We hire out machinery to sawmills, where it is moved often, driven by strangers and rarely cleaned. We need a floor-mounted six-axis robot arm with a vacuum gripper, to lift sawn boards off a conveyor and stack them.

1. Rating: 180 kg at the tool flange, centred 240 mm beyond it, with the wrist centre out to 2,900 mm from the base's turning axis. We also hire the arm out with other tools, so the flange is ISO 9409-1-160-6-M10.
2. Boards: 150 mm wide or more, 3 to 4 m long, up to 20 kg. The grip must hold twice a board's weight at 0.5 bar of vacuum.
3. Stacks stand all round. The base must turn through at least a full circle, and make half a turn in 3 s, loaded and stretched out.
4. Our forklifts move it. Their forks are 150 x 50 mm and open to 1,200 mm between centres. Complete with gripper and floor fixings it may weigh 1,600 kg.
5. It bolts to a concrete floor. When it comes back to a mill, it must stand in its old place again without new setting out.
6. Wet sawdust and hosing: IP65. It may stand idle for months, then must work at once.
7. Our fitter must be able to renew the arm's cables and find every joint's zero on site, without a crane.
8. If control fails, the base turn and every bending joint must meet a mechanical stop. Every joint must hold with the power off.
9. Our cabinet supplies 600 V for the drives and 24 V. Air comes at 6 bar through a 12 mm hose.
10. We expect to take 400 a year, at a works cost of €35,000 each without the cabinet. The maker is a heavy machine works. It can't make precision gears, and this volume won't pay for permanent moulds or press dies.

---

**What the load does to the arm**

1. *Worst pose.* The arm is stretched level, with the load 1,250 + 1,300 + 230 + 240 = 3,020 mm from the shoulder. The payload gives 180 x 9.81 x 3.02 = 5.3 kN m. I estimate the link arm at 180 kg and 0.6 m, the forearm at 210 kg and 1.25 m, and the wrist at 85 kg and 2.5 m. They add 5.7 kN m, so the shoulder (A2) sees about 11 kN m.

2. *Link lengths.* The shoulder stands 350 mm ahead of the turning axis, the link arm is 1,250 mm long, and the forearm is 1,300 mm long with a 55 mm drop. Stretched out, that gives 350 + 1,250 + 1,301 = 2,901 mm.

**Holding up the shoulder**

3. *Counterbalance.* A reducer and motor for 11 kN m continuous would be heavy and dear. I choose a reducer rated at 6.8 kN m and let a counterbalance carry the rest. A gas cylinder would be smaller, but it can lose pressure during idle months. Two nested coil springs can't. Together they have about 84 N/mm and are 625 mm long when free. With the link arm level they are squeezed to 251 mm, so they pull 84 x 374 = 31 kN. At a 164 mm lever that is 5.1 kN m, which leaves A2 about 5.9 kN m.

4. *One-sided link arm.* A forked arm would need a second shoulder bearing in line with the first. The cycloidal reducer's own main bearings can carry the arm from one side, which leaves the other side free for the motor. Eighteen M16 screws on a 250 mm circle hold 18 x 110 kN x 0.15 x 0.125 m = 37 kN m by friction, against a 17 kN m peak.

5. *Materials.* The base and column are ductile iron: they are stiff, and their weight loads neither shoulder nor elbow. The link arm, forearm and wrist castings are A356 aluminium, because iron of the same shape would weigh 2.7 times as much.

**Keeping the wrist light**

6. *Motors behind the elbow.* Three motors of about 12 kg at the wrist would add 0.9 kN m at the shoulder. I put them behind the elbow, where they help to balance the forearm. They drive through three nested tubes, 55, 40 and 20 mm across. The thinnest is 765 mm long and whirls at about 4,800 rpm; the motors reach 3,300, so no bearing is needed at mid-span.

7. *The 55 mm drop.* The elbow's 48 mm input shaft crosses above the 55 mm tube. The drop leaves 55 - 24 - 27.5 = 3.5 mm between them.

8. *Motors and reducers.* To hold the cost, six servomotors come in two frame sizes: 32 N m for A1 to A3 and 11 N m for the wrist. Reducers and mitre gears are bought, since the works can't cut them.

| Axis | Ratio | Motor gives, N m | Reducer rated, N m | Static need, N m |
|---|---|---|---|---|
| A2 | 267 | 8,540 | 6,800 | 5,900 stretched forward |
| A3 | 215 | 6,880 | 4,900 | 4,200 |
| A4 | 170 | 1,870 | 1,450 | 830 from the load, wrist bent |
| A5 | 160 | 1,760 | 1,200 | 830 from the load |

A2 at 84°/s turns its motor at 3,740 rpm, just under its 3,800. A1 carries no gravity load on a level floor. A6 has 780 N m for tools whose weight lies off its axis.

**Turning more than once round**

9. *Base stop.* A fixed stop would end the turn short of a full circle. Here a dog on the base pushes a sliding stop, which travels 23° each way in a track under the column before a rubber pad halts it. The controller's range is ±185°, and the stop acts at ±187°. 1° later the pad has given 5 mm, and the sliding stop's nose meets the end of its slot in an 8 mm steel plate.

10. *Other stops.* Polyurethane buffers meet A2, A3 and A5 2° beyond the controller's range. Those of A2 and A3 lie between the raised ends of steel saddles, which stop the arm once the buffers have given 5 mm. On A5 the swing housing's neck then meets the fork's own wall. Each motor has a spring-applied brake.

11. *Cables.* The bundle lies in a U inside a drum round the base. The drum is in two halves, so it opens with the column in place. Higher up, the cables lie in split clamps and under a screwed channel cover.

**Moving it from mill to mill**

12. *Fork pockets.* Two box sections, 184 x 74 mm inside and 1,076 mm between centres, bolt to the column. Half the weight at the farther pocket gives 6.9 kN x 195 mm = 1.35 kN m. Pads 97 mm above the screws take the push, so the two M16 screws share 14 kN.

13. *Floor plates.* Anchoring the base directly would mean setting it out again after each move. Four separate plates, each on three M16 resin anchors, stay on the floor. Two 20 mm pins bring the base back to its place, and eight M24 bolts hold it.

14. *Zeroing.* Each axis has a gauge cartridge whose pin finds a notch in the neighbouring link.

**Gripping a board**

15. *Beam.* Two aluminium T-slot rails carry foam-faced suction heads, which suit rough wood, and bellows cups. Slots let the heads be moved. The openings that I count come to 14,400 mm², which at 0.5 bar hold 720 N. Three cylinders lower their cups 120 mm to take a light board first.

16. *Hose to the beam.* It is clamped on each link of the wrist, so that each of three loops serves one wrist axis.

**Making**

- Large housings: sand castings with cores. Patterns suit 400 a year and need no permanent mould. They ask for draft, and for 3 mm of stock on most machined faces.
- Drum, rear and channel covers, and lids: laser-cut sheet, bent or rolled where needed.
- Hubs, short shafts, pins and flange: turned C45, hardened and ground where seals, needles or bushes run.
- Counterbalance, drive and boom tubes, fork pockets and rails: sawn stock, with splines cut inside the drive tubes' ends.
- Buffer saddles: sawn from steel flat and milled.

**Assembly and service**

1. Anchor the plates; fit the base, A1 reducer, console and boxes.
2. Lower the column with its sliding stop; fit the A1 motor, A2 reducer, link arm and A2 motor.
3. Build the counterbalance in a press. Jacking screws in its rear plate hold the springs while the pins go in.
4. Build the forearm aside, with belts before motors, and bolt it on.
5. Screw the arm extension to the forearm. Build and fill the wrist on the bench. It slides onto the splined tubes and takes ten long M10 screws, so it can be exchanged as a unit.
6. Lay the cables, close the drum and covers, fit the gripper and zero the axes.

**Check against the brief**

1. Rating: reach met, 2,901 mm. Motors and reducers hold the load stretched forward, on estimated masses; the tilting load on the reducers' bearings is still to be checked. Leaning fully back with the forearm reaching over, A2 needs about 7.1 kN m against 6.8, so the rated load mustn't be worked there for long: the controller averages A2's torque, and halts the arm on its brakes when the mean passes 6.8 kN m. At rest the reducer wears no further, and 7.1 kN m is far below its 17 kN m peak. The flange's pilot, pin hole and threads are to the standard.
2. Boards: met on size, since the heads span 135 mm across and 2,460 mm along. The hold is worked at 3.7 times a 20 kg board and must be tested on rough wood. The three lifting cups alone hold only 120 N, and all sit on the arm's half of the beam, so they suit only light boards whose middle lies among them. On heavier boards the cell's program sets the heads straight down; without the lifting cups the grip still holds 720 - 120 = 600 N, 3.1 times a 20 kg board.
3. Turning: 370°, met. Half a turn takes 180/86 + 0.44 = 2.5 s, with 12 kN m of peak torque on an estimated 3,500 kg m²; to be timed.
4. Forklift: openings and spacing met; mass 1,410 kg, met. The welded pockets need a proof lift.
5. Return to place: provided by the pins; repeatability to be tested. The pull on the twelve floor anchors, with the arm stretched out and braking, has to be worked out for the mill's concrete before release.
6. IP65: gaskets, O-rings and lip seals guard the boxes, the gear rooms and the three main motors, but the wrist motors' flanges, both ends of the arm extension, the wrist's belt covers and the backs of the console and boxes have no seal of their own, so flange sealant goes on these joints as they close. The motors' belts are tightened before it sets. On the boxes it runs outside the screws, and the face within stays bare for the earth contact; to be tested. Idle months: no gas charge to lose, but it isn't shown that the brakes let go at once after a long damp stand; that needs a trial.
7. Cables and zero: met by layout, since the covers and clamps unscrew and the heaviest, half the cable drum, weighs about 4 kg; the time is to be tried.
8. Stops and brakes: fitted where asked, but missed for a run-on at full speed. Holding with the power off is met: the brakes give 60 x 267 N m = 16 kN m at A2 against 7.1, 60 x 215 N m = 12.9 kN m at A3 against 4.2, at least 22 x 160 N m = 3.5 kN m at A4 and A5 against 0.83, and 22 x 100 N m = 2.2 kN m at A6 against its reducer's 0.78. At peak torque a plain 80 x 40 mm buffer on A2 would take 17/0.248 = 69 kN, or 21 MPa, the A5 buffer 3/0.113 = 27 kN, or 33 MPa, and the base's rubber pad 12/0.28 = 43 kN, or about 50 MPa, which is too much for such soft pads. So metal takes over after 5 mm. The dogs come round 1° aslant, and the saddles' outer edges bed some 0.3 mm into their aluminium before they bear. At its yield of about 165 MPa, A2's 69 kN needs 420 mm² of the 950 there, and A3's 12/0.25 = 48 kN needs 290 of the 360 that its dog's rounded edge leaves on the outer end. The base's sliding stop bears on 23 x 8 mm of steel, at 233 MPa against 355, and the plate's eight M8 screws take 147 MPa in shear. At full speed and stretched out, though, the base turn alone carries 0.5 x 3,500 x 1.5² = 3.9 kJ, which over 5 mm makes nearly 800 kN. Stops that crush over a longer way have still to be worked out for all four axes, and so has the pressure between A5's neck and the fork; the stops' strength is to be tested. A4 and A6 have no mechanical stop and rely on the controller. With the long beam fitted, the beam meets the arm before A3, A5 and A6 reach their ends, so the cell's program must limit them. That fails with the control, and fixed blocks on A3 and A5 can't help, since A6 alone can swing the beam into the link arm while stacking. A separate safety controller must watch the joint angles together and cut the drives, so that the brakes halt the beam short of the arm; it is no mechanical stop, so with the beam on this need stays unmet unless the buyer accepts it. How early it must cut them, given the way that the brakes need, has still to be worked out.
9. Supplies: met on voltage and connection, with 600 V motors, 24 V brakes and valves, and an inlet for the 12 mm hose. Whether seven ejectors keep their 6 bar through the arm's 8 and 7 mm bores must be calculated; if not, the hoses must be larger.
10. Cost: not costed. Two motor sizes, bought gears, sand castings and the counterbalance serve it. Quotes must be summed against the €35,000 before patterns are ordered.

The model below has neither stops for a run-on at full speed nor the watch over the beam, which belongs in the cabinet. A2's limit lies in the controller, and the way to take heavy boards in the cell's program.

design.py (build123d, millimetres) builds the pieces and their assembly, and ends with product, the parts list, where each made piece names the folder of its shop programs. Its other words: bodies: what moves as one, the first standing still; joins: how the copies of a body hold; joints: a tree, each at 0 in the pose drawn; stops: copies that meet at the end of a range; loops: pins that close a linkage; couples: gears, screws, belts and cables; followers: pushed along until they touch; springs: their two ends; order: each copy with the way it comes from, and how far; show: about six seconds of the product at work; stands: false if it is held, hung or bolted down; mounted: what a wall, door or bench holds; pushed: stays until it is moved on; yearly: how many are made in a year; spec: the ratings, loads, sizes and flows of such a product; drives: what moves each axis; tools: tool points with their payload; harnesses: wires and cables with their ends, holds and runs, cut to length. Part 1 of 6:

FILE: design.py
"""Six-axis robot, 180 kg at 2900 mm, with a vacuum beam for stacking sawn boards."""

import math
from bisect import bisect
from collections import namedtuple
from functools import cache
from itertools import accumulate

from build123d import *


# Axes. In each link's own frame x is forward, y is left and z is up.
SHOULDER_X, SHOULDER_Z = 350, 750
LINK_LENGTH = 1250
FOREARM_LENGTH, FOREARM_DROP = 1300, 55
FLANGE_X = 230
POSE = {"A1": 0, "A2": 16, "A3": 2.5, "A4": 0, "A5": 71.5, "A6": -1}  # from link arm upright, forearm level
TRAVEL = {"A1": (-185, 185), "A2": (-56, 90), "A3": (-209, 65), "A4": (-350, 350), "A5": (-125, 125), "A6": (-350, 350)}
RATIO = {"A1": 210, "A2": 267, "A3": 215, "A4": 170, "A5": 160, "A6": 100}
SHOULDER, SHAFT_LINE = (SHOULDER_X, SHOULDER_Z), (0, -FOREARM_DROP)

# Fits and threads
STOCK = 3  # on cast faces that are machined
PRESS, PLAY, BEARING_FIT = 0.05, 0.06, 0.01  # on the shaft's diameter; the last is k5
SLIP, PILOT_PLAY, BOND = 0.02, 0.2, 0.03  # keyed hubs, the main reducers, outer rings in retaining compound
GASKET_T, GASKET_GAP = 2, 1.6  # free and fitted
PITCH = {3: 0.5, 4: 0.7, 5: 0.8, 6: 1, 8: 1.25, 10: 1.5, 12: 1.75, 16: 2, 24: 3}
TAP_DRILL = {3: 2.5, 4: 3.3, 5: 4.2, 6: 5, 8: 6.8, 10: 8.5, 12: 10.2, 16: 14, 24: 21}
CLEAR = {3: 3.4, 4: 4.5, 5: 5.5, 6: 6.6, 8: 9, 10: 11, 12: 13.5, 16: 17.5, 24: 26}
HEAD = {3: 5.5, 4: 7, 5: 8.5, 6: 10, 8: 13, 10: 16, 12: 18, 16: 24}  # ISO 4762
HEX_KEY = {3: 2.5, 4: 3, 5: 4, 6: 5, 8: 6, 10: 8, 12: 10, 16: 14}
Key = namedtuple("Key", "width height seat way")
KEY_L, KEYS = 22, {15: Key(5, 5, 3, 2.3), 25: Key(8, 5, 3.1, 2), 32: Key(10, 8, 5, 3.3), 40: Key(6, 4, 2.5, 1.7)}  # DIN 6885, by shaft; low keys suit the hollow ones
SET_SCREW, PIN_SCREW, DOG_POINT = (5, 6), (10, 15), (7, 5)  # ISO 4026 and ISO 4028: diameter, length
WASHER = {10: (20, 10.5, 2), 16: (30, 17, 3)}  # ISO 7089, 300 HV, under the joints' screws on aluminium
DOWEL_D, DOWEL_L, DOWEL_DEPTH, DOWEL_LAND, DOWEL_PLAY = 10, 24, 13, 1.5, 0.1  # diamond pins in the reducers' outputs
PORT_D = 20  # capped holes for the belt tension gauge

# Cycloidal reducers, measured from the case's mounting face toward the output
Reducer = namedtuple("Reducer", "od spigot back flange nose out_d face pcd count m out_pcd out_angles out_m pin_pcd pin_angles")
A3_GROUPS = (90, 210, 330)  # its output screws stand in three groups of two rows
A3_RIM_PCD, A3_RIM_ANGLES = 222, [g + a for g in A3_GROUPS for a in (-31.5, -10.5, 10.5, 31.5)]
REDUCER = {
    "A1": Reducer(570, 510, 60, 40, 70, 440, 85, 540, 24, 12, 400, (*range(68, 173, 13), *range(210, 331, 15)), 16, 400, (198,)),
    "A2": Reducer(395, 340, 60, 35, 56, 290, 62, 368, 24, 12, 250, range(10, 360, 20), 16, 216, (0,)),
    "A3": Reducer(325, 284, 55, 30, 54, 240, 60, 305, 24, 10, 178, [g + a for g in A3_GROUPS for a in range(-42, 43, 21)], 16, 200, (30,)),
    "A4": Reducer(238, 200, 40, 25, 39, 190, 43, 218, range(0, 360, 15), 10, 172, [g + 15 * k for g in (52.5, 232.5) for k in range(6)], 10, 150, (25,)),
    "A5": Reducer(221, 182, 33, 22, 37, 150, 41, 202, 12, 8, 116, range(15, 360, 30), 10, 76, (0,)),
    "A6": Reducer(189, 150, 35, 20, 30, 124, 35, 170, 12, 8, 80, [a for a in range(0, 360, 30) if a % 180], 10, 80, (0, 180)),
}
PINION_D, PINION_LENGTH = 48, {"A1": 170, "A2": 128, "A3": 239}  # from the motor's flange
SLEEVE = {"A4": (40, 56, -40), "A5": (25, 34, -51), "A6": (25, 34, -35)}  # bore, outside, start

# Servomotors, with the IEC flanges FF215 and FF165
Motor = namedtuple("Motor", "side length flange spigot bolts m rotor socket_z")
MAIN_MOTOR = Motor(190, 265, 18, 180, 152, 12, 100, 195)
WRIST_MOTOR = Motor(150, 202, 14, 130, 116.7, 10, 76, 140)
MOTOR_SHAFT_D, MOTOR_SHAFT_L, BELT_SHAFT_L = 32, 58, 72
TAKE_UP = 1  # the A4 and A5 motors slide so far each way, to tension their belts
SOCKET_OUT, SOCKET_Y = 22, 24  # M23 sockets: above the motor's side, and from its middle

# End stops, which the axes meet so many degrees beyond the controller's ranges
OVERRUN = 2
BUFFER_L, BUFFER_W, BUFFER_H, BUFFER_PLATE, BUFFER_SCREWS = 80, 40, 32, 6, 36  # over the saddle
BUFFER_END, BUFFER_GIVE, STOP_PAD_GIVE = 12, 5, 1  # the saddle's ends; metal takes over when a buffer has given 5 mm, or A1's pad 1 degree
A2_STOP_R, A2_STOP_Y, A2_STOP_ANGLES = 248, -94, (-110, -90)  # the two faces of the column's lug
A3_STOP_R, A3_STOP_Y, A3_DOG_W = 216, -137, 60
TRACK_R, TRACK_W, TRACK_Z, TRACK_H, RETAINER_T, RETAINER_W = 280, 44, 325, 22, 8, 80  # of A1's trailing stop, under the deck
SLIDER_ARC, SLIDER_NOSE_ARC, SLIDER_NOSE_W, SLIDER_NOSE_H, STOP_PAD_ARC, STOP_PAD_T = 26, 8, 27, 33, 10, 20
STOP_DOG_ARC, STOP_DOG_H, STOP_DOG_SEAT = 24, 40, 27
A5_STOP_R, A5_STOP_Y, WRIST_BUFFER_D, WRIST_BUFFER_H, WRIST_BUFFER_ROOM = 113, 7, 32, 16, 38  # in the fork's throat, with room to bulge

# Mastering: at these angles each gauge cartridge's pin stands over the notch in the next link
MASTERING = {"A1": 0, "A2": 0, "A3": -72, "A4": 0, "A5": 0, "A6": 0}
GAUGE_REACH, GAUGE_LUG, NOTCH_DEPTH, NOTCH_L = 15, 11, 2, 6  # from the cartridge's seat to the notched face, and the lug between
A1_GAUGE, A2_GAUGE_R, A2_GAUGE_ANGLE, A3_GAUGE_R, A4_GAUGE_X, A5_GAUGE_X, A6_GAUGE_X = (-452, -90), 240, 36, 192, -365, 104, 208

# Base
FOOT_D, FOOT_FLATS, FOOT_H, FOOT_PCD = 1000, 864, 35, 920
FOOT_CORNERS, FOOT_SPREAD = range(45, 360, 90), (-9, 9)
FOOT_ANGLES = [corner + side for corner in FOOT_CORNERS for side in FOOT_SPREAD]
FLOOR_PLATE_L, FLOOR_PLATE_W, FLOOR_PLATE_T, FOOT_WASHER_T = 280, 240, 30, 4
ANCHORS = [(185, 0), (65, 85), (65, -85)]  # from the locating pin
RIM_R, RIM_Z, PEDESTAL_Z, TROUGH_Z = 420, 120, 235, 24
DRUM_TOP_R, DRUM_TOP_Z, DRUM_FOOT_Z, DRUM_T, DRUM_GAP = 404, 316, 104, 2, 0.2
DRUM_HALVES, DRUM_ARC, DRUM_SCREW_ANGLES = (90, 270), 179.6, (-58, 0, 58)
LOOP_R = 356  # the cable loop inside the drum
CONSOLE_X, CONSOLE_L, CONSOLE_W, CONSOLE_H, CONSOLE_Z = -432, 200, 270, 200, 118
CONSOLE_CHEEK = [(-CONSOLE_L, -130), (-194, -20, 120), (-140, 116, 14), (STOCK, 119), (STOCK, -130)]  # its sides stand proud of plate and lid; as x from its face on the base and z from its middle
CONSOLE_BACK, CONSOLE_SIDE, CONSOLE_LEDGE, CONSOLE_FLOOR_Z, CONSOLE_ROOF_Z, CONSOLE_WINDOW = 11, 15, 10, -96, 88, (194, 168)
PLATE_X, PLATE_Z, PLATE_SLOPE, PLATE_W, PLATE_H, PLATE_SCREWS = -154, -4, 20, 232, 210, (214, 176)
TOP_LID_X, TOP_LID_L, TOP_LID_SCREWS, TOP_OPENING = -57, 106, (84, 110), (56, 140)
CABLE_PORT_Z, CABLE_PORT_D, GROMMET_BORE = 62, 64, 48
BOX_X, BOX_SIDE, BOX_H, BOX_SCREWS, BOX_FEET, BOX_PORT_D, LID_T = -90, 172, 90, 148, 104, 90, 3
BOARD_W, BOARD_H, BOARD_SCREWS, BOARD_UP, BOARD_STAND = 124, 84, (114, 74), -16, 8
BOARD_T, BOARD_SOCKETS = 1.6, [(x, y) for y in (5, 19, 33) for x in (-15, 15)]
DATA_SOCKET_UP, SOCKET_SCREWS = 52, (112, 70)
INLETS, SPARE_PORTS = [(-18, -24), (18, -24)], [(-50, 46), (0, 46), (50, 46)]  # in the connector plate
EARTH_STUD, LID_EARTH_STUD, EARTH_SCREWS, CONTACT_T = (-72, -56), (0, -60), [(-56, 72), (56, 72)], 1.4
DRAIN_ANGLE, DRAIN_Z, DRAIN_L = 225, 187, 64

# Rotating column. Rows: x, y from and to, z from and to, fullness above and below, widest line
COLUMN_ROWS = [
    (-465, -150, 242, 200, 668, (8, 8), 500), (-380, -150, 249, 200, 696, (6, 8), 510), (-250, -150, 270, 200, 748, (3.6, 8), 530),
    (-60, -150, 290, 200, 838, (3, 8), 560), (120, -150, 287, 210, 930, (3.2, 6), 630), (250, -150, 274, 250, 982, (3.5, 5), 700),
    (350, -150, 262, 330, 996, (3.6, 4.5), 745), (400, -150, 256, 420, 991, (3.6, 4), 750), (450, -150, 250, 500, 975, (3.6, 3.8), 750),
    (500, -150, 242, 552, 945, (3.6, 3.6), 750), (540, -150, 228, 594, 906, (3.6, 3.6), 750), (570, -150, 204, 640, 860, (3.6, 3.6), 750),
    (588, -150, 170, 688, 812, (3.6, 3.6), 750), (596, -150, 130, 732, 768, (3.6, 3.6), 750)]
COLUMN_WALL, COLUMN_FACE_Y = 13, -38
DECK_R, DECK_Z, DECK_TOP, DECK_SCREW_Z = 400, 323, 341, 355
A1_MOTOR_Y, A1_MOTOR_Z, A2_MOTOR_Y = 85, 428, 50
WELL = [(-335, -18, 25), (140, -18, 95), (140, 265, 150), (-90, 270, 300), (-335, 236, 30)]
WELL_RIM = [(-326, 684), (-290, 670, 40), (-90, 706, 250), (0, 750, 150), (64, 832)]  # the top of its left wall, as x and z
RECESS_R, RECESS_TIP, A2_FILLER = 160, (150, 622), (330, 20)
BACK = [(-398, 660), (-456, 410), (-428, 323)]  # the sloping back, as x and z
COVER_Y, COVER_T, COVER_UP, COVER_DOWN = (-36, 234), 2, 232, 86
DECK_SLOT = (-345, 90, 76, 190)  # x, y, width, length
EAR_Y, EAR_T = -465, 25
EAR = [(-378, 323), (-378, 420), (-347, 708, 25), (-272, 708, 25), (-95, 492, 150), (60, 385, 20), (60, 323)]
POCKET_W, POCKET_H, POCKET_L, POCKET_WALL, POCKET_Z = 200, 90, 420, 8, 527
POCKET_X, POCKET_PAD_Y = (80, -125), (296, -470)  # left, right
POCKET_SCREW_X, POCKET_SCREW_Z, POCKET_SCREW_GAP, POCKET_PLATE_T = (0, -205), 455, 142, 15
POCKET_SPACER, SPACER_H, SPACER_L = 80, 60, 160
POCKET_RESTS = [[(-71, 552), (71, 552)], [(-276, 552), (-186, 552)]]  # pads behind the plates' top edges take the forks' moment
COLUMN_BOSSES = [(232, 270, 880), (-120, 290, 660), (-350, 258, 640)]
DUCT_R, DUCT_ANGLES, DUCT_PORT, DUCT_PORT_D = 416, (113, 88, 62, -29), (-378, 390), 78  # the air conduit round the column, and where it leaves the left wall

# Split conduit clamps: bore, width, length, height of the bore, screws apart, and how far the bore lies beside them if not between
Clamp = namedtuple("Clamp", "bore width length rise screws beside", defaults=(0,))
CLAMP = {"Cable": Clamp(48, 80, 30, 32, 66), "Air": Clamp(72, 60, 20, 44, 44, 48), "Bridge": Clamp(56, 122, 30, 35, 108), "Hose": Clamp(18, 52, 16, 20, 38)}
CABLE_CLAMP, AIR_CLAMP, BRIDGE_CLAMP, HOSE_CLAMP = CLAMP.values()

# Counterbalance, along x from its trunnions
TRUNNION, BALANCER_Y, LEVER = (-290, 635), -250, 180
TUBE_D, TUBE_WALL, BAND_W, BAND_HALF = 340, 5, 50, 188
REAR_PLATE_X, FRONT_PLATE_X, END_PLATE_T, END_PLATE_R = -196, 310, 22, 182
TIE_RODS, TIE_ROD_L = (326, 182), 590
PIN_D, BUSH_D, BUSH_L = 40, 44, 30
GUIDE_D, GUIDE_L, GUIDE_NOSE, GUIDE_FLANGE_D, GUIDE_FLANGE_T, GUIDE_PCD, WIPER_D, WIPER_W = 60, 205, 28, 98, 12, 80, 50, 5  # the rod's guide
ROD_D = PIN_D - 0.08  # as ground; its chrome brings it to the f7 that ISO 3547 bushes ask
PISTON_BACK, PISTON_T, PISTON_SPIGOT_D, PISTON_SPIGOT_H, EYE_SHANK, EYE_W = 646, 12, 186, 20, 72, 60
SPRINGS = {"Outer spring": (294, 27, 5.75), "Inner spring": (232, 22, 7.5)}  # outside, wire, active coils; wound to opposite hands
SPRING_FREE, SPRING_SEAT_D = 625, 297  # free length after presetting; together they give 12 to 31 kN

# Link arm, along z from A2. Rows: z, half width
LINK_ROWS = [(0, 166), (250, 135), (500, 126), (750, 123), (1000, 125), (1250, 140)]
LINK_FACE = [(-56, -10), (-56, 330, 900), (-161, 1000, 900), (-182, 1260)]  # the ribbed side: y, z
LINK_BACK_Y, LINK_BACK_W, LINK_WALL, RIB_T = -385, 136, 19, 14
LINK_SIDE = [(-215, -240), (-388, 225, 60), (-388, 1030, 60), (-297, 1160, 120), (-276, 1440)]  # y, z
RIBS = [[(50, 930), (62, 770), (55, 625), (30, 515), (0, 425), (-85, 200)], [(62, 770), (150, 770)], [(55, 625), (160, 625)], [(0, 425), (170, 450)], [(0, 515), (30, 515)]]
CHANNEL_W, CHANNEL_Y, CHANNEL_Z = 92, -308, (250, 1010)
CHANNEL_COVER_W, CHANNEL_SCREW_GAP = 126, 108
LOWER_FLOOR_Y, UPPER_FLOOR_Y = -134, -207
LEVER_Y, LEVER_PIN_L = -355, 190
ROD_WAY = [(-128, 25, 30), (-215, 160), (-300, 160), (-300, -260), (0, -260), (-60, -160)]  # where the piston rod swings, as x and z
CABLE_CLAMP_Z, AIR_CLAMP_Z = (280, 990), (330, 900)
LINK_BOSSES, LINK_BOSS_Y = [(92, 440), (92, 580)], -378  # for the user's equipment

# Forearm, along x from A3. Rows: x, z from and to, half width, fullness
FOREARM_ROWS = [(-213, -302, 196, 88, 9), (-140, -298, 196, 91, 7), (-30, -281, 190, 96, 5), (60, -261, 174, 101, 4),
                (150, -237, 138, 107, 3.2), (250, -210, 100, 112, 2.6), (380, -184, 70, 115, 2.2), (500, -171, 61, 115, 2), (561, -170, 60, 115, 2)]
FOREARM_WALL, MOTOR_FACE_X, MOTOR_PITCH, BULKHEAD_X = 13, -210, 156, -134
A3_FACE_Y, A3_MOTOR_Y, HAND_HOLE, HAND_HOLE_D, HAND_HOLE_Y = -115, 84, (456, -60), 80, 119
PINION_SEAL_D, PINION_SEAL_W, PINION_SEAL_Y = 62, 8, -55
NOSE_X, EXTENSION_L, HOUSING_L, NOSE_D, HOUSING_D = 558, 260, 127, 230, 238
HOUSING_X = NOSE_X + EXTENSION_L
EXTENSION_FOOT, EXTENSION_HEAD, EXTENSION_WALL, EXTENSION_BORE, HOUSING_PILOT = 14, 42, 11, 136, 196
WRIST_SCREW_ANGLES = [g + a for g in (90, 270) for a in range(-30, 31, 15)]  # those of the A4 ring that the fork leaves free
BELT_PORTS = [(-150, -140), (-182, 50)]
NOSE_PILOT, NOSE_PCD, NOSE_SCREWS, HOUSING_FLOOR = 150, 172, [7.5 + a for a in range(0, 360, 30)], 22
SADDLE_Z, SADDLE_X, MANIFOLD_X, MANIFOLD_Z, MANIFOLD_H = 112, 310, 140, 165, 44
SUPPLY_VALVE_X, SUPPLY_VALVE_H, SUPPLY_VALVE_SCREWS = (-50, -27, -4), 18, [(-6, -2), (6, 14)]

# Hose boom: a post, a strut, the boom and a mast, each in a knuckle beside the last. Spans are between the knuckles
BOOM_D, BOOM_WALL, BOOM_SIDE, BOOM_END = 30, 2, 36, 34
PINCH_X, PINCH_SEAT, PINCH_SLIT = 21, 9, 2  # each half of a knuckle is slit, and an M8 screw draws it shut
BOOM_POST_X, BOOM_FOOT_Z, KNUCKLE_Z = 240, 140, 178
STRUT_SPAN, STRUT_SLOPE, BOOM_SPAN, BOOM_SLOPE, MAST_SPAN = 200, 16, 435, 10, 132
TUBE_LENGTHS = {"Strut": STRUT_SPAN + 2 * BOOM_END, "Boom": BOOM_SPAN + 2 * BOOM_END, "Mast": MAST_SPAN}
KNUCKLES = {"Post knuckle": (-BOOM_SIDE, 90 - STRUT_SLOPE, 62), "Boom knuckle": (BOOM_SIDE, STRUT_SLOPE + BOOM_SLOPE, 78), "Mast knuckle": (-BOOM_SIDE, -90, 64)}  # side, angle, hub
HOLDER_SPAN, HOLDER_REACH, HOLDER_BORE, HEAD_R, HEAD_W, HEAD_EYES = 66, 32, 20, 48, 38, (120, 0)  # the hose lies round the mast's head from one eye to the other

# Wrist, from its centre
CHEEK_IN, CHEEK_OUT, CHEEK_R, CHEEK_TAIL_R = 116, 138, 88, 69
COVER_RIM, COVER_SEAT, COVER_INSET, TUNNEL_H, TUNNEL_R, HUB_R, HUB_H, HUB_DISC_R = 11, 5, 9, 31, (68, 48), 72, 40, 40  # the covers: a belt tunnel runs into a round hub
HOSE_BAR_X, HOSE_BAR_W, HOSE_BAR_T, BAR_SPACER_L, RISER_X, RISER_L = -160, 20, 6, 30, 152, 65  # they carry the hose along the wrist's right side
BEND_APEX, TURN_APEX = -240, -168  # the mitre pairs of A5 and A6
NECK_D, NECK_SEAT_X, NECK_FLAT_Z = 200, -294, 58
BALL_R, SWING_NECK_R, SWING_FACE_X = 112, 90, 165
THROAT = [(0, 0), (SWING_NECK_R + 5, 0), (SWING_NECK_R + 5, 120), (SWING_NECK_R + 13, 130), (SWING_NECK_R + 13, 260), (0, 260)]  # room for the swing housing's neck and collar at the stops
CARTRIDGE_D, CARTRIDGE_FLANGE_D, CARTRIDGE_PCD, CARTRIDGE_Z = 68, 100, 83, (50, 114, 134)
MITRE_MODULE, MITRE_TEETH, MITRE_TOE, MITRE_LOCK, MITRE_BACK = 3, 20, 21, 42, 50
STUB_D, STUB_COLLAR_D, STUB_END, STUB_KEYS = 25, 30, 160, (35, 147)
A5_SEAT_Y, WRIST_COVER_WALL, COVER_PORT_X = 126, 5, -126
PULLEY_TEETH, PULLEY_D, PULLEY_L, BELT_W = 26, 64.8, 26, 20
GROOVE_DEPTH, GROOVE_R, GROOVE_MOUTH = 3.5, 2.6, 6.6  # HTD 8M
BEND_PULLEY_X = -166
IDLER_TEETH, IDLER_D, IDLER_X, IDLER_THROW, IDLER_SEAT = 22, 54.6, -90, 8, 13
SMALL_BEARING, ROLL_BEARING, BEND_BEARING, CHEEK_BEARING = (25, 47, 12), (40, 68, 15), (25, 37, 7), (100, 125, 13)  # 6005, 6008, 61805, 61820
SMALL_LAND = 32  # over the 6005's inner ring
BEND_NEEDLES, TURN_NEEDLES, THRUST_BEARING, SHAFT_BUSH = (25, 32, 20), (15, 21, 16), (15, 28, 4), (15, 17, 20)
SEALS = {"Roll seal": (40, 55, 7), "Bend seal": (25, 32, 4), "Turn seal": (15, 21, 3), "Cartridge seal": (30, 42, 7), "Cheek seal": (30, 47, 7)}
CARTRIDGE_RING, CARTRIDGE_RING_Z, RING_GROOVE_W, RING_GROOVE_D = (63, 2.5), 104, 3.15, 64

# Three nested tubes join the hubs behind the elbow to the wrist's inputs. They are bonded on the hubs' splines and slide on those of the wrist.
# With no bearing between its ends the thinnest whirls at 4800 rpm; the motors reach 3300.
SHAFTS = {"Roll shaft": (55, 48, -100, 797), "Bend shaft": (40, 33, -67, 764), "Turn shaft": (20, 12, -34, 731)}  # outside, bore, from, to
SPLINE_MODULE, SPLINE_ANGLE, SPLINE_L, SPLINE_FLOAT, SPLINE_PLAY, SPLINE_LEAD, HOB_RUN_OUT = 0.8, 25, 20, 2, 0.1, 2, 10
TIP_BEARING_D, TIP_BEARING_W, TIP_BEARING_X, TIP_BEARING_WALL = 21, 12, TURN_APEX + 8, 6.5
TIP_BEARING_DEPTH, TIP_END_PLAY = 10.5, 0.2  # the bearing's closed end keeps the turn input's gear out of tight mesh
FLANGE_D, FLANGE_T, FLANGE_PCD, FLANGE_PILOT = 200, 30, 160, 100  # ISO 9409-1-160-6-M10

# Gripper, along x from the flange's face
RAIL_X, RAIL_W, RAIL_H, RAIL_Y = (-205, 2465), 40, 80, 40
ADAPTER_T, ADAPTER_END, ADAPTER_SCREW_X, TIE_T, END_TIE_X = 15, 430, (-170, 160, 405), 10, 2430
ADAPTER_CLAMP = (240, -36)  # of the hose
LIFTERS, LIFTER_H, LIFTER_STROKE, LIFTER_ROD_D = [(560, RAIL_Y), (485, -RAIL_Y), (950, RAIL_Y)], 220, 120, 12  # each stands on a rail, and its rod passes through that
LIFTER_SCREWS, LIFTER_BOSS_D, LIFTER_BOSS_L = 38, 35, 18  # ISO 15552, bore 40
LIFTER_FOOT_L, LIFTER_FOOT_W, LIFTER_FOOT_T, LIFTER_FOOT_SCREWS, LIFTER_SEAT = 96, 60, 20, 74, 13
VALVE_X, VALVE_Z, VALVE_L, VALVE_W, VALVE_H, VALVE_SCREWS, EJECTOR_X, EJECTOR_H = 715, 150, 240, 56, 44, 120, range(-52, 105, 26), 56
STAND_W, STAND_SCREWS = 80, 48

# Suction heads; z is from the top of the rails. The cups reach past the foam, and give way as they take hold
GRIP_Z, CUP_REACH, FOAM_T, POST_L = -195, 30, 15, 45
Head = namedtuple("Head", "x length width posts")
HEADS = {"Suction bar": Head(1305, 370, 100, 240), "Suction pad": Head(2230, 160, 70, 90)}
CUP_X, CUP_D, CUP_H, LIFTER_CUP_D, LIFTER_CUP_H = -115, 70, 30, 40, 22
SIDE_BAR_X, SIDE_BAR_SIDE, SIDE_BAR_SCREW_X, BRACKET_SCREW_X = (-58, 310), 44, (-42, -4), (-66, 24)
BRACKET = [(-86, -11, 4), (44, -11, 4), (44, -84, 30), (12, -190, 8), (-58, -190, 8), (-86, -84, 30)]

X, Y, Z = Vector(1, 0, 0), Vector(0, 1, 0), Vector(0, 0, 1)
WAY = {"+X": X, "-X": -X, "+Y": Y, "-Y": -Y, "+Z": Z, "-Z": -Z}
CENTRE = ((0, 0),)
CUT, COMMON = Mode.SUBTRACT, Mode.INTERSECT


# ---------------------------------------------------------------- places and sketches

def point(axis, level, u=0, v=0):
    """The point at level along an axis; u and v are its other two coordinates, in the order x, y, z."""
    return Vector({"X": (level, u, v), "Y": (u, level, v), "Z": (u, v, level)}[axis])


def spots(way, level, points=CENTRE):
    """Places on a face that looks along way, each with its z pointing out of the face."""
    return [Location(Plane(point(way[1], level, *p), Y if way[1] == "X" else X, WAY[way])) for p in points]


def spot(way, level, at=(0, 0)):
    return spots(way, level, [at])[0]


def lifted(places, z):
    return [place * Pos(0, 0, z) for place in places]


def circle_of(pcd, angles, centre=(0, 0)):
    """Points on a pitch circle: at these angles, or so many evenly, straddling the axes."""
    if isinstance(angles, int):
        angles = [(k + 0.5) * 360 / angles for k in range(angles)]
    return [(centre[0] + pcd / 2 * math.cos(math.radians(a)), centre[1] + pcd / 2 * math.sin(math.radians(a))) for a in angles]


def polar(angle, points, centre=(0, 0)):
    """Points that are given along and across the ray at this angle."""
    c, s = math.cos(math.radians(angle)), math.sin(math.radians(angle))
    return [(centre[0] + c * along - s * across, centre[1] + s * along + c * across, *more) for along, across, *more in points]


def corners(w, h, centre=(0, 0), *radius):
    return [(centre[0] + i * w / 2, centre[1] + j * h / 2, *radius) for i, j in ((-1, -1), (1, -1), (1, 1), (-1, 1))]


def sheet_at(axis, level):
    return {"X": Plane.YZ.offset(level), "Y": Plane.XZ.offset(-level), "Z": Plane.XY.offset(level)}[axis]


def drawn(plane, points):
    """A polygon; a third number rounds that corner."""
    with BuildSketch(plane) as sketch:
        with BuildLine():
            Polyline([p[:2] for p in points], close=True)
        make_face()
        for p in points:
            if len(p) > 2:
                fillet(sketch.vertices().sort_by_distance((*p[:2], 0))[0], p[2])
    return sketch.sketch


def outline(axis, level, points):
    return drawn(sheet_at(axis, level), points)


def discs(axis, level, d, points=CENTRE, bore=0):
    with BuildSketch(sheet_at(axis, level)) as sketch:
        with Locations(*points):
            Circle(d / 2)
            if bore:
                Circle(bore / 2, mode=CUT)
    return sketch.sketch


def track(axis, level, a, ra, b, rb):
    """Two circles and their tangents."""
    a, b = Vector(a), Vector(b)
    along = (b - a).normalized()
    left, right = (along.rotate(Axis.Z, s * math.degrees(math.acos((ra - rb) / (b - a).length))) for s in (1, -1))
    with BuildSketch(sheet_at(axis, level)) as sketch:
        with BuildLine():
            ThreePointArc(a + left * ra, a - along * ra, a + right * ra)
            Line(a + right * ra, b + right * rb)
            ThreePointArc(b + right * rb, b + along * rb, b + left * rb)
            Line(b + left * rb, a + left * ra)
        make_face()
    return sketch.sketch


def sector(level, width, arc, corner):
    """A piece of the trailing stop's circle, so many degrees long, about +x."""
    inner, outer = (circle_of(2 * TRACK_R + side * width, (-arc / 2, 0, arc / 2)) for side in (-1, 1))
    with BuildSketch(Plane.XY.offset(level)) as sketch:
        with BuildLine():
            ThreePointArc(*outer)
            Line(outer[2], inner[2])
            ThreePointArc(*inner[::-1])
            Line(inner[0], outer[0])
        make_face()
        fillet(sketch.vertices(), corner)
    return sketch.sketch


def half_section(axis, points, centre=(0, 0)):
    """What revolve takes: points as radius and level, and the axis."""
    origin, along, out = point(axis, 0, *centre), WAY["+" + axis], Z if axis != "Z" else X
    return drawn(Plane(origin, out, out.cross(along)), points), Axis(origin, along)


def boss(axis, centre, d, root, top, edge=3, draft=2):
    """The half section of a cast boss, d across at its top."""
    foot = d / 2 + abs(top - root) * math.tan(math.radians(draft))
    return half_section(axis, [(0, root), (foot, root), (d / 2, top, edge), (0, top)], centre)


def keyed_bore(level, d, less=0):
    """With less, the section of a shaft and its key."""
    with BuildSketch(Plane.XY.offset(level)) as sketch:
        Circle(d / 2)
        Rectangle(d / 2 + KEYS[d].way - less, KEYS[d].width, align=(Align.MIN, Align.CENTER))
    return sketch.sketch


def hexagon(level, flats):
    with BuildSketch(Plane.XY.offset(level)) as sketch:
        RegularPolygon(flats / 2, 6, major_radius=False)
    return sketch.sketch


def oval(x, y0, y1, z0, z1, above, below, mid, slope):
    """A section across x, widest at the height mid. Fullness 2 is an ellipse, 8 nearly square; slope is the draft."""
    y, half, edges, count = (y0 + y1) / 2, (y1 - y0) / 2, [], 18
    for high, power in ((z1 - mid, above), (z0 - mid, below)):
        turns = [k * math.pi / 400 for k in range(401)]
        rise = [abs(math.sin(t)) ** (2 / power) if 0 < k < 400 else 0 for k, t in enumerate(turns)]
        lean = slope * abs(high)
        fine = [Vector(x, y + (half - lean * r) * math.copysign(abs(math.cos(t)) ** (2 / power), math.cos(t)), mid + high * r) for t, r in zip(turns, rise)]
        run = [0, *accumulate((b - a).length for a, b in zip(fine, fine[1:]))]
        marks = [(bisect(run, run[-1] * k / count) - 1, run[-1] * k / count) for k in range(1, count)]
        points = [fine[0], *(fine[i] + (fine[i + 1] - fine[i]) * ((s - run[i]) / (run[i + 1] - run[i])) for i, s in marks), fine[-1]]
        ways = [Vector(0, -lean, way * high).normalized() * (run[-1] / count) for way in (1, -1)]
        edges.append(Edge.make_spline(points, ways, parameters=list(range(count + 1)), scale=False))
    return Face(Wire(edges))


def sections(rows, wall=0, draft=0, plane=Plane.XY, count=24):
    """Evenly spaced sections on curves through the rows, for a loft; with wall, those of the room inside."""
    rows = [(x, y0 + wall, y1 - wall, z0 + wall, z1 - wall, *full, mid) for x, y0, y1, z0, z1, full, mid in rows]
    steps = [math.hypot(b[0] - a[0], max(abs(v - u) for u, v in zip(a[1:5], b[1:5]))) for a, b in zip(rows, rows[1:])]
    rates = [[(v - u) / h for u, v in zip(a, b)] for a, b, h in zip(rows, rows[1:], steps)]
    slopes = [rates[0], *([2 * p * q / (p + q) if p * q > 0 else 0 for p, q in zip(a, b)] for a, b in zip(rates, rates[1:])), rates[-1]]
    faces = []
    for i in range(count):
        s, k = i * sum(steps) / (count - 1), 0
        while k < len(steps) - 1 and s > steps[k]:
            s, k = s - steps[k], k + 1
        t, h = s / steps[k], steps[k]
        row = [(1 + 2 * t) * (1 - t) ** 2 * a + t * (1 - t) ** 2 * h * p + t * t * (3 - 2 * t) * b + t * t * (t - 1) * h * q
               for a, b, p, q in zip(rows[k], rows[k + 1], slopes[k], slopes[k + 1])]
        faces.append(plane * oval(*row, math.tan(math.radians(draft))))
    return faces


# ---------------------------------------------------------------- machined features
# Each lies on its places' faces: it clears "above" them and goes "depth" below.

Cut = namedtuple("Cut", "kind label places d depth above inner length", defaults=(0, 0))


def faced(label, places, d, inner=0, above=STOCK):
    """A round face; inner is the hole that is already there."""
    return Cut("face", label, places, d, 0, above, inner)


def shouldered(label, places, d, inner, above):
    """A ring face round a spigot of the size inner."""
    return Cut("shoulder", label, places, d, 0, above, inner)


def planed(label, places, length, width, above=STOCK):
    return Cut("plane", label, places, width, 0, above, 0, length)


def bored(label, places, d, depth, cored=0, above=0):
    """An H7 seat with a lead-in."""
    return Cut("bore", label, places, d, depth, above, cored)


def opened(label, places, d, depth, cored=0, above=0):
    return Cut("open", label, places, d, depth, above, cored)


def drilled(label, places, d, depth, above=0):
    return Cut("drill", label, places, d, depth, above)


def reamed(label, places, d, depth):
    return Cut("ream", label, places, d, depth, 0)


def sunk(label, places, d, above):
    """A flat seat for a screw's head."""
    return Cut("sink", label, places, d, 0, above)


def tapped(label, places, m, depth):
    return Cut("tap", label, places, m, depth, 0)


def slotted(label, places, length, width, depth, above=0):
    return Cut("slot", label, places, width, depth, above, 0, length)


def channelled(label, places, width, arc, depth, above=0):
    """A pocket along the trailing stop's circle."""
    return Cut("sector", label, places, width, depth, above, 10, arc)


def notched(places):
    """A 90 degree mastering notch along x."""
    return Cut("notch", "mastering notch", places, 2 * NOTCH_DEPTH, NOTCH_DEPTH, 0, 0, NOTCH_L)


def removed(cuts):
    """The metal that these features take away."""
    solids = []
    for cut in cuts:
        r, top = cut.d / 2, cut.above + 0.5
        with BuildPart() as tool:
            if cut.kind == "plane":
                extrude(outline("Z", 0, corners(cut.length, cut.d)), top, Z)
            elif cut.kind == "slot":
                extrude(track("Z", -cut.depth, (r - cut.length / 2, 0), r, (cut.length / 2 - r, 0), r), cut.depth + top, Z)
            elif cut.kind == "sector":
                extrude(sector(-cut.depth, cut.d, cut.length, cut.inner), cut.depth + top, Z)
            elif cut.kind == "notch":
                loft([track("Z", z, (-cut.length / 2, 0), r + z, (cut.length / 2, 0), r + z) for z in (0.05 - cut.depth, top)])
            elif cut.kind == "bore" and not cut.above:
                revolve(*half_section("Z", [(0, -cut.depth), (r, -cut.depth), (r, -0.5), (r + 1, 0.5), (0, 0.5)]))
            else:
                extrude(discs("Z", -cut.depth, cut.d, bore=cut.inner * (cut.kind == "shoulder")), cut.depth + top, Z)
            if cut.kind == "tap":
                extrude(discs("Z", -cut.depth, TAP_DRILL[cut.d]), 2 * PITCH[cut.d], -Z)
            if cut.kind == "ream":
                pilot, floor = r - 0.25, -cut.depth - 1
                tip = floor - (pilot - 0.2) * math.tan(math.radians(20))
                revolve(*half_section("Z", [(0, tip), (0.2, tip), (pilot, floor), (pilot, -cut.depth), (0, -cut.depth)]))
        solids += [place * tool.part.solid() for place in cut.places]
    return solids


def case_holes(axis, centre=(0, 0)):
    return circle_of(REDUCER[axis].pcd, REDUCER[axis].count, centre)


def output_holes(axis, centre=(0, 0)):
    return circle_of(REDUCER[axis].out_pcd, REDUCER[axis].out_angles, centre)


def dowel_holes(axis, centre=(0, 0)):
    return circle_of(REDUCER[axis].pin_pcd, REDUCER[axis].pin_angles, centre)


def gauge_seat(places):
    return [sunk("gauge seat", places, 22, STOCK), tapped("gauge cartridge", places, 8, GAUGE_LUG + 3)]


def plug_seat(places, above=STOCK, depth=16):
    return [sunk("plug seats", places, 24, above), tapped("oil plugs", places, 16, depth)]


def buffer_place(angle, along, across, y, side, centre=(0, 0)):
    """On a lug's face, looking across the ray at this angle to that side; x lies along the ray."""
    (at,), (out, over) = polar(angle, [(along, across)], centre), polar(angle, [(1, 0), (0, side)])
    return Location(Plane(point("Y", y, *at), point("Y", 0, *out), point("Y", 0, *over)))


def buffer_screws(places, level=0):
    return [place * Pos(side * BUFFER_SCREWS / 2, 0, level) for place in places for side in (-1, 1)]


def reducer_seat(axis, way, level, face_d, centre=(0, 0), above=STOCK):
    r, place = REDUCER[axis], spots(way, level, [centre])
    return [faced(f"{axis} reducer face", place, face_d, r.spigot - 16, above),
            bored(f"{axis} reducer seat", place, r.spigot, r.back + 2, r.spigot - 16),
            tapped(f"{axis} case screws", spots(way, level, case_holes(axis, centre)), r.m, 2 * r.m + 5)]


def motor_seat(motor, way, level, centres, cored, above=0):
    holes = [p for c in centres for p in corners(motor.bolts, motor.bolts, c)]
    return [bored("motor spigot", spots(way, level, centres), motor.spigot, 9, cored, above),
            tapped("motor screws", spots(way, level, holes), motor.m, 2 * motor.m + 3)]


def clamp_screws(clamp, places, level=0):
    return [place * Pos(0, side * clamp.screws / 2, level) for place in places for side in (-1, 1)]


def clamp_seat(clamp, places, above=STOCK):
    """A flat under each conduit clamp, and its two threads."""
    return [slotted("clamp seat", [p * Rot(0, 0, 90) for p in places], clamp.width + 4, clamp.length + 4, 0, above),
            tapped("clamp screws", clamp_screws(clamp, places), 6, 15)]


# ---------------------------------------------------------------- base

FOOT_HOLES = circle_of(FOOT_PCD, FOOT_ANGLES)
CONSOLE_FEET = corners(170, 56, (0, CABLE_PORT_Z))
DRUM_SLOPE = (RIM_R - DRUM_TOP_R + DRUM_T) / (DRUM_TOP_Z - RIM_Z)
DRUM_HOLES = [Rot(0, 0, a) * Pos(RIM_R + 8 * DRUM_SLOPE, 0, RIM_Z - 8) * Rot(0, 90 - math.degrees(math.atan(DRUM_SLOPE)), 0) for a in DRUM_SCREW_ANGLES]
DRUM_SEATS = [Rot(0, 0, half) * hole for half in DRUM_HALVES for hole in DRUM_HOLES]
BASE_CLAMP = Rot(0, 0, 140) * Pos(LOOP_R, 0, TROUGH_Z + 3) * Rot(0, 0, -90)
CONSOLE = Pos(CONSOLE_X, 0, CONSOLE_Z)
BOXES = [Pos(BOX_X, CONSOLE_W / 2, 0) * Rot(90, 180, 0), Pos(BOX_X, -CONSOLE_W / 2, 0) * Rot(90, 0, 0)]
BASE_CUTS = [
    faced("feet", spots("-Z", 0, FOOT_HOLES), 78),
    drilled("bolt holes", spots("-Z", 0, FOOT_HOLES), CLEAR[24], FOOT_H + 4),
    reamed("locating holes", spots("-Z", 6, circle_of(FOOT_PCD, 4)), 20, FOOT_H - 2),
    sunk("bolt seats", spots("+Z", FOOT_H, FOOT_HOLES), 48, 6),
    *reducer_seat("A1", "+Z", PEDESTAL_Z, 590),
    *clamp_seat(CABLE_CLAMP, [BASE_CLAMP]),
    planed("console face", spots("-X", CONSOLE_X, [(0, 54)]), 250, 104, 4),
    opened("cable port", spots("-X", CONSOLE_X, [(0, CABLE_PORT_Z)]), CABLE_PORT_D, 36),
    tapped("console screws", spots("-X", CONSOLE_X, CONSOLE_FEET), 8, 20),
    tapped("earth screws", spots("-X", CONSOLE_X, EARTH_SCREWS), 8, 20)]
DRAIN = Rot(0, 0, DRAIN_ANGLE) * spot("+X", REDUCER["A1"].spigot / 2 - 7, (0, DRAIN_Z))  # the A1 reducer's lowest port
BASE_JIG_CUTS = [tapped("drum screws", DRUM_SEATS, 6, 18), drilled("drain pipe hole", lifted([DRAIN], 46), 25, 48)]


@cache
def base_casting():
    with BuildPart() as base:
        revolve(*half_section("Z", [
            (285, 6), (FOOT_D / 2, 6), (FOOT_D / 2 - 2, FOOT_H + 2, 6), (RIM_R + (RIM_Z - FOOT_H - 2) * DRUM_SLOPE, FOOT_H + 2, 8), (RIM_R, RIM_Z, 2),
            (RIM_R - 15, RIM_Z, 4), (RIM_R - 19, TROUGH_Z, 6), (299, TROUGH_Z, 6), (288, PEDESTAL_Z + STOCK), (250, PEDESTAL_Z + STOCK),
            (252, PEDESTAL_Z - 38, 4), (274, PEDESTAL_Z - 50, 10)]))
        extrude(outline("Z", 6, corners(FOOT_FLATS, FOOT_FLATS)), PEDESTAL_Z, Z, taper=2, mode=COMMON)
        for hole in FOOT_HOLES:
            revolve(*boss("Z", hole, 66, 7, -STOCK, 2, 10))
        extrude(outline("Z", 6, corners(30, 224, (CONSOLE_X + 11, 0), 5)), DRUM_FOOT_Z - 8, Z, taper=1.2)
        extrude(drawn(Plane(BASE_CLAMP).offset(-6), corners(40, 84, (0, 0), 16)), 6 + STOCK, Z, taper=5)
    return base.part


def make_base_frame():
    with BuildPart() as base:
        add(base_casting())
        add(removed(BASE_CUTS + BASE_JIG_CUTS), mode=CUT)
    return base.part


FLOOR_PLATES = [Rot(0, 0, corner) * Pos(FOOT_PCD / 2, 0, -FLOOR_PLATE_T) for corner in FOOT_CORNERS]
FLOOR_PLATE_CUTS = [
    drilled("anchor holes", spots("+Z", FLOOR_PLATE_T, ANCHORS), CLEAR[16], FLOOR_PLATE_T + 1),
    reamed("pin hole", spots("+Z", FLOOR_PLATE_T), 20, FLOOR_PLATE_T + 1),
    tapped("foot bolts", spots("+Z", FLOOR_PLATE_T, circle_of(FOOT_PCD, FOOT_SPREAD, (-FOOT_PCD / 2, 0))), 24, FLOOR_PLATE_T + 6)]


def make_floor_plate(cuts=FLOOR_PLATE_CUTS):
    with BuildPart() as plate:
        extrude(outline("Z", 0, corners(FLOOR_PLATE_L, FLOOR_PLATE_W, (80, 0), 15)), FLOOR_PLATE_T, Z)
        if cuts:
            add(removed(cuts), mode=CUT)
    return plate.part


DRUM_OUTSIDE = [(DRUM_TOP_R + DRUM_GAP + (DRUM_TOP_Z - z) * DRUM_SLOPE, z) for z in (DRUM_FOOT_Z, DRUM_TOP_Z)]


def make_cable_drum():
    """One of two halves, which come off for the cable loop with the column in place."""
    with BuildPart() as drum:
        section, axis = half_section("Z", DRUM_OUTSIDE + [(r - DRUM_T, z - DRUM_T * DRUM_SLOPE) for r, z in DRUM_OUTSIDE[::-1]])
        revolve(Rot(0, 0, -DRUM_ARC / 2) * section, axis, DRUM_ARC)
        add(removed([drilled("screw holes", DRUM_HOLES, CLEAR[6], 1, DRUM_T)]), mode=CUT)
    return drum.part


CONSOLE_HOLES = [(y, z - CONSOLE_Z) for y, z in CONSOLE_FEET + EARTH_SCREWS]
GAUGE_POST_FOOT = spot("+Z", CONSOLE_H / 2, (A1_GAUGE[0] - CONSOLE_X, A1_GAUGE[1]))
PLATE_SEAT = Pos(PLATE_X, 0, PLATE_Z) * Rot(0, PLATE_SLOPE, 0) * spot("-X", 0) * Rot(0, 0, 180)
TOP_LID_SEAT = spot("+Z", CONSOLE_H / 2, (TOP_LID_X, 0))
WINDOW_Z = CONSOLE_FLOOR_Z + CONSOLE_WINDOW[1] / 2
CONSOLE_CUTS = [
    planed("base face", spots("+X", 0), CONSOLE_W + 30, CONSOLE_H + 50, 6),
    opened("cable port", spots("+X", 0, [(0, CABLE_PORT_Z - CONSOLE_Z)]), CABLE_PORT_D, 14),
    drilled("screw holes", spots("+X", 0, CONSOLE_HOLES), CLEAR[8], 12),
    planed("lid face", [TOP_LID_SEAT], TOP_LID_L + 30, PLATE_W + 4, 2 * STOCK),
    tapped("lid screws", [TOP_LID_SEAT * Pos(*p) for p in corners(*TOP_LID_SCREWS)], 6, 14),
    tapped("gauge post", [GAUGE_POST_FOOT], 12, 22),
    sunk("screw seats", spots("-X", -9, CONSOLE_HOLES), 20, 6),
    planed("box faces", BOXES, CONSOLE_L + 30, CONSOLE_H + 50, 7),
    opened("box ports", BOXES, BOX_PORT_D, CONSOLE_SIDE + 2),
    tapped("box screws", [box * Pos(*p) for box in BOXES for p in corners(BOX_FEET, BOX_FEET)], 6, CONSOLE_SIDE + 2)]
CONSOLE_SLOPE_CUTS = [planed("plate face", [PLATE_SEAT * Rot(0, 0, 90)], PLATE_H + 40, PLATE_W + 4),
                      tapped("plate screws", [PLATE_SEAT * Pos(*p) for p in corners(*PLATE_SCREWS)], 6, CONSOLE_LEDGE + 2)]


def console_wedge(back, floor, roof, proud, *radius):
    """A section along the console, whose front lies so far proud of the plate's seat."""
    slope = math.radians(PLATE_SLOPE)
    front = [(PLATE_X + (z - PLATE_Z) * math.tan(slope) - proud / math.cos(slope), z, *radius) for z in (floor, roof)]
    return [(back, floor, *radius), *front, (back, roof, *radius)]


@cache
def console_casting():
    inner = CONSOLE_W - 2 * CONSOLE_SIDE
    with BuildPart() as recess:  # between the cheeks
        loft([outline("X", x, corners(inner + grow, 2 * CONSOLE_H)) for x, grow in ((STOCK, 0), (-CONSOLE_L, 8))])
        *front, (back, roof) = console_wedge(STOCK, -CONSOLE_H, CONSOLE_H / 2 + STOCK, STOCK)
        extrude(outline("Y", -CONSOLE_W / 2, [*front, (back, roof + 2.5)]), CONSOLE_W, Y, mode=CUT)
    with BuildPart() as console:
        loft([outline("X", x, corners(CONSOLE_W + 3 + grow, CONSOLE_H + 22 + grow, (0, 9), 4)) for x, grow in ((STOCK, 7.5), (-CONSOLE_L, 0))])
        extrude(outline("Y", -CONSOLE_W, CONSOLE_CHEEK), 2 * CONSOLE_W, Y, mode=COMMON)
        add(recess.part, mode=CUT)
        extrude(outline("Y", -inner / 2, console_wedge(-CONSOLE_BACK, CONSOLE_FLOOR_Z, CONSOLE_ROOF_Z, -CONSOLE_LEDGE, 3)), inner, Y, mode=CUT)
        extrude(outline("X", BOX_X, corners(*CONSOLE_WINDOW, (0, WINDOW_Z), 6)), CONSOLE_L, -X, mode=CUT)
        extrude(outline("Z", CONSOLE_ROOF_Z - 1, corners(*TOP_OPENING, (TOP_LID_X, 0), 12)), 30, Z, mode=CUT)
        extrude(outline("X", -5, corners(28, 28, (A1_GAUGE[1], CONSOLE_H / 2 - 16), 6)), 30, -X, taper=2)  # under the gauge post
    return console.part


def make_console():
    with BuildPart() as console:
        add(console_casting())
        add(removed(CONSOLE_CUTS + CONSOLE_SLOPE_CUTS), mode=CUT)
    return console.part


def make_connector_plate():
    with BuildPart() as plate:
        with BuildSketch():
            RectangleRounded(PLATE_W, PLATE_H, 14)
            with Locations(*corners(*PLATE_SCREWS)):
                Circle(CLEAR[6] / 2, mode=CUT)
            with Locations(*INLETS, *SPARE_PORTS):
                Circle(10.25, mode=CUT)
            with Locations(EARTH_STUD):
                Circle(CLEAR[8] / 2, mode=CUT)
        extrude(amount=LID_T)
    return plate.part


def top_lid_blank():
    """The notch passes the gauge post."""
    post = (TOP_LID_SEAT.inverse() * GAUGE_POST_FOOT).position
    with BuildSketch() as blank:
        RectangleRounded(TOP_LID_L, PLATE_W, 6)
        with Locations(*corners(*TOP_LID_SCREWS)):
            Circle(CLEAR[6] / 2, mode=CUT)
        SlotCenterPoint((TOP_LID_L / 2, post.Y), (post.X, post.Y), 28, mode=CUT)
    return blank.sketch

def make_top_lid():
    with BuildPart() as lid:
        extrude(top_lid_blank(), LID_T, Z)
    return lid.part


def make_top_gasket():
    with BuildPart() as gasket:
        extrude(top_lid_blank(), GASKET_T, Z)
        extrude(outline("Z", 0, corners(*TOP_OPENING, (0, 0), 12)), GASKET_T, Z, mode=CUT)
    return gasket.part


def make_gasket(w, h, screws, window, corner):
    a, b = window[0] / 2, window[1] / 2
    with BuildPart() as gasket:
        extrude(outline("Z", 0, corners(w, h, (0, 0), 14)), GASKET_T, Z)
        extrude(outline("Z", 0, [(i * u, i * v, 6) for i in (1, -1) for u, v in ((a, corner - b), (a, b - corner), (a - corner, b), (corner - a, b))]), GASKET_T, Z, mode=CUT)
        extrude(discs("Z", 0, CLEAR[6], corners(*screws)), GASKET_T, Z, mode=CUT)
    return gasket.part


def make_plate_gasket():
    return make_gasket(PLATE_W, PLATE_H, PLATE_SCREWS, (CONSOLE_WINDOW[0], PLATE_H - 16), 10)


def make_lid_gasket():
    return make_gasket(BOX_SIDE, BOX_SIDE, (BOX_SCREWS, BOX_SCREWS), (BOX_SIDE - 14, BOX_SIDE - 14), 22)


BOX_CUTS = [
    planed("back", spots("-Z", 0), BOX_SIDE + 10, BOX_SIDE + 10),
    opened("cable port", spots("-Z", 0), BOX_PORT_D, 10),
    drilled("screw holes", spots("-Z", 0, corners(BOX_FEET, BOX_FEET)), CLEAR[6], 9),
    planed("rim", spots("+Z", BOX_H - GASKET_GAP), BOX_SIDE + 14, BOX_SIDE + 14, STOCK + GASKET_GAP),
    sunk("screw seats", spots("+Z", 6, corners(BOX_FEET, BOX_FEET)), 13, 2),
    tapped("lid screws", spots("+Z", BOX_H - GASKET_GAP, corners(BOX_SCREWS, BOX_SCREWS)), 6, 16)]


@cache
def box_casting():
    with BuildPart() as box:
        loft([outline("Z", z, corners(side, side, (0, 0), 14)) for z, side in ((-STOCK, BOX_SIDE - 6), (BOX_H + STOCK, BOX_SIDE))])
        loft([outline("Z", z, [(i * a, i * b, 6) for i in (1, -1) for a, b in ((w, 22 - w), (w, w - 22), (w - 22, w), (22 - w, w))])
              for z, w in ((8, BOX_SIDE / 2 - 9), (BOX_H + STOCK, BOX_SIDE / 2 - 6))], mode=CUT)
        fillet(box.edges().filter_by_position(Axis.Z, 7, 9), 3)
    return box.part


def make_junction_box():
    with BuildPart() as box:
        add(box_casting())
        add(removed(BOX_CUTS), mode=CUT)
    return box.part


def lid_blank():
    with BuildSketch() as blank:
        RectangleRounded(BOX_SIDE, BOX_SIDE, 14)
        with Locations(*corners(BOX_SCREWS, BOX_SCREWS)):
            Circle(CLEAR[6] / 2, mode=CUT)
    return blank.sketch


def make_data_lid():
    with BuildPart() as lid:
        extrude(lid_blank(), LID_T, Z)
        extrude(discs("Z", 0, 20.4, [(0, DATA_SOCKET_UP)]), LID_T, Z, mode=CUT)  # M23 panel socket
        extrude(discs("Z", 0, 4.2, corners(*BOARD_SCREWS, (0, BOARD_UP))), LID_T, Z, mode=CUT)
    return lid.part


def make_motor_lid():
    with BuildPart() as lid:
        extrude(lid_blank(), LID_T, Z)
        extrude(outline("Z", 0, corners(98, 62, (0, 0), 4)), LID_T, Z, mode=CUT)
        extrude(discs("Z", 0, CLEAR[4], corners(*SOCKET_SCREWS)), LID_T, Z, mode=CUT)
        extrude(discs("Z", 0, CLEAR[8], [LID_EARTH_STUD]), LID_T, Z, mode=CUT)
    return lid.part


DATA_NETS = ["+24V", "GND", "RS485_A", "RS485_B"]


def resolver_nets(k):
    return ["EXC", "GND", f"SINP{k}", f"SINN{k}", f"COSP{k}", f"COSN{k}", f"TEMP{k}", "GND", "SCREEN"]


def make_resolver_board():
    with BuildPart() as board:
        with BuildSketch():
            Rectangle(BOARD_W, BOARD_H)
            with Locations(*corners(*BOARD_SCREWS)):
                Circle(1.6, mode=CUT)
        extrude(amount=BOARD_T)
    return board.part


# ---------------------------------------------------------------- rotating column

KNEE = Vector(BACK[1][0], sum(COVER_Y) / 2, BACK[1][1])
BACK_LEAN = [math.degrees(math.atan2(x - BACK[1][0], abs(z - BACK[1][1]))) for x, z in BACK[::2]]
COVER = Pos(KNEE) * Rot(0, BACK_LEAN[0] - 90, 0)  # x up the back, z out of it
COVER_W = COVER_Y[1] - COVER_Y[0]
COVER_HOLES = corners(180, COVER_W - 22, (110, 0))
POCKET_HOLES = [[(x + side * POCKET_SCREW_GAP / 2, POCKET_SCREW_Z) for side in (-1, 1)] for x in POCKET_SCREW_X]
STOP_ANGLES = {axis: (low - OVERRUN, high + OVERRUN) for axis, (low, high) in TRAVEL.items()}
A2_BUFFERS = [buffer_place(angle, A2_STOP_R, 0, A2_STOP_Y, side, SHOULDER) * Rot(0, 0, 90) for angle, side in zip(A2_STOP_ANGLES, (-1, 1))]
SLIDER_TRAVEL = STOP_ANGLES["A1"][1] - 180 + (STOP_DOG_ARC + SLIDER_NOSE_ARC) / 2  # each way
TRACK_ARC = 2 * (SLIDER_TRAVEL + STOP_PAD_ARC) + SLIDER_ARC
RETAINER_HOLES = [p for side in (-1, 1) for p in circle_of(2 * TRACK_R + side * (TRACK_W + 18), [i * SLIDER_TRAVEL + j * SLIDER_ARC / 2 for i in (-1, 1) for j in (-1, 1)])]
LOOP_CLAMP = Rot(0, 0, 132) * Pos(LOOP_R - 10, 0, DECK_Z - 3) * Rot(180, 0, -90)
DECK_CLAMPS = [Pos(-300, -120, DECK_TOP + 3) * Rot(0, 0, -70), Pos(-30, -305, DECK_TOP + 3)]
DUCT_CLAMPS = [Rot(0, 0, a) * Pos(DUCT_R - AIR_CLAMP.beside, 0, DECK_TOP + 3) for a in DUCT_ANGLES]
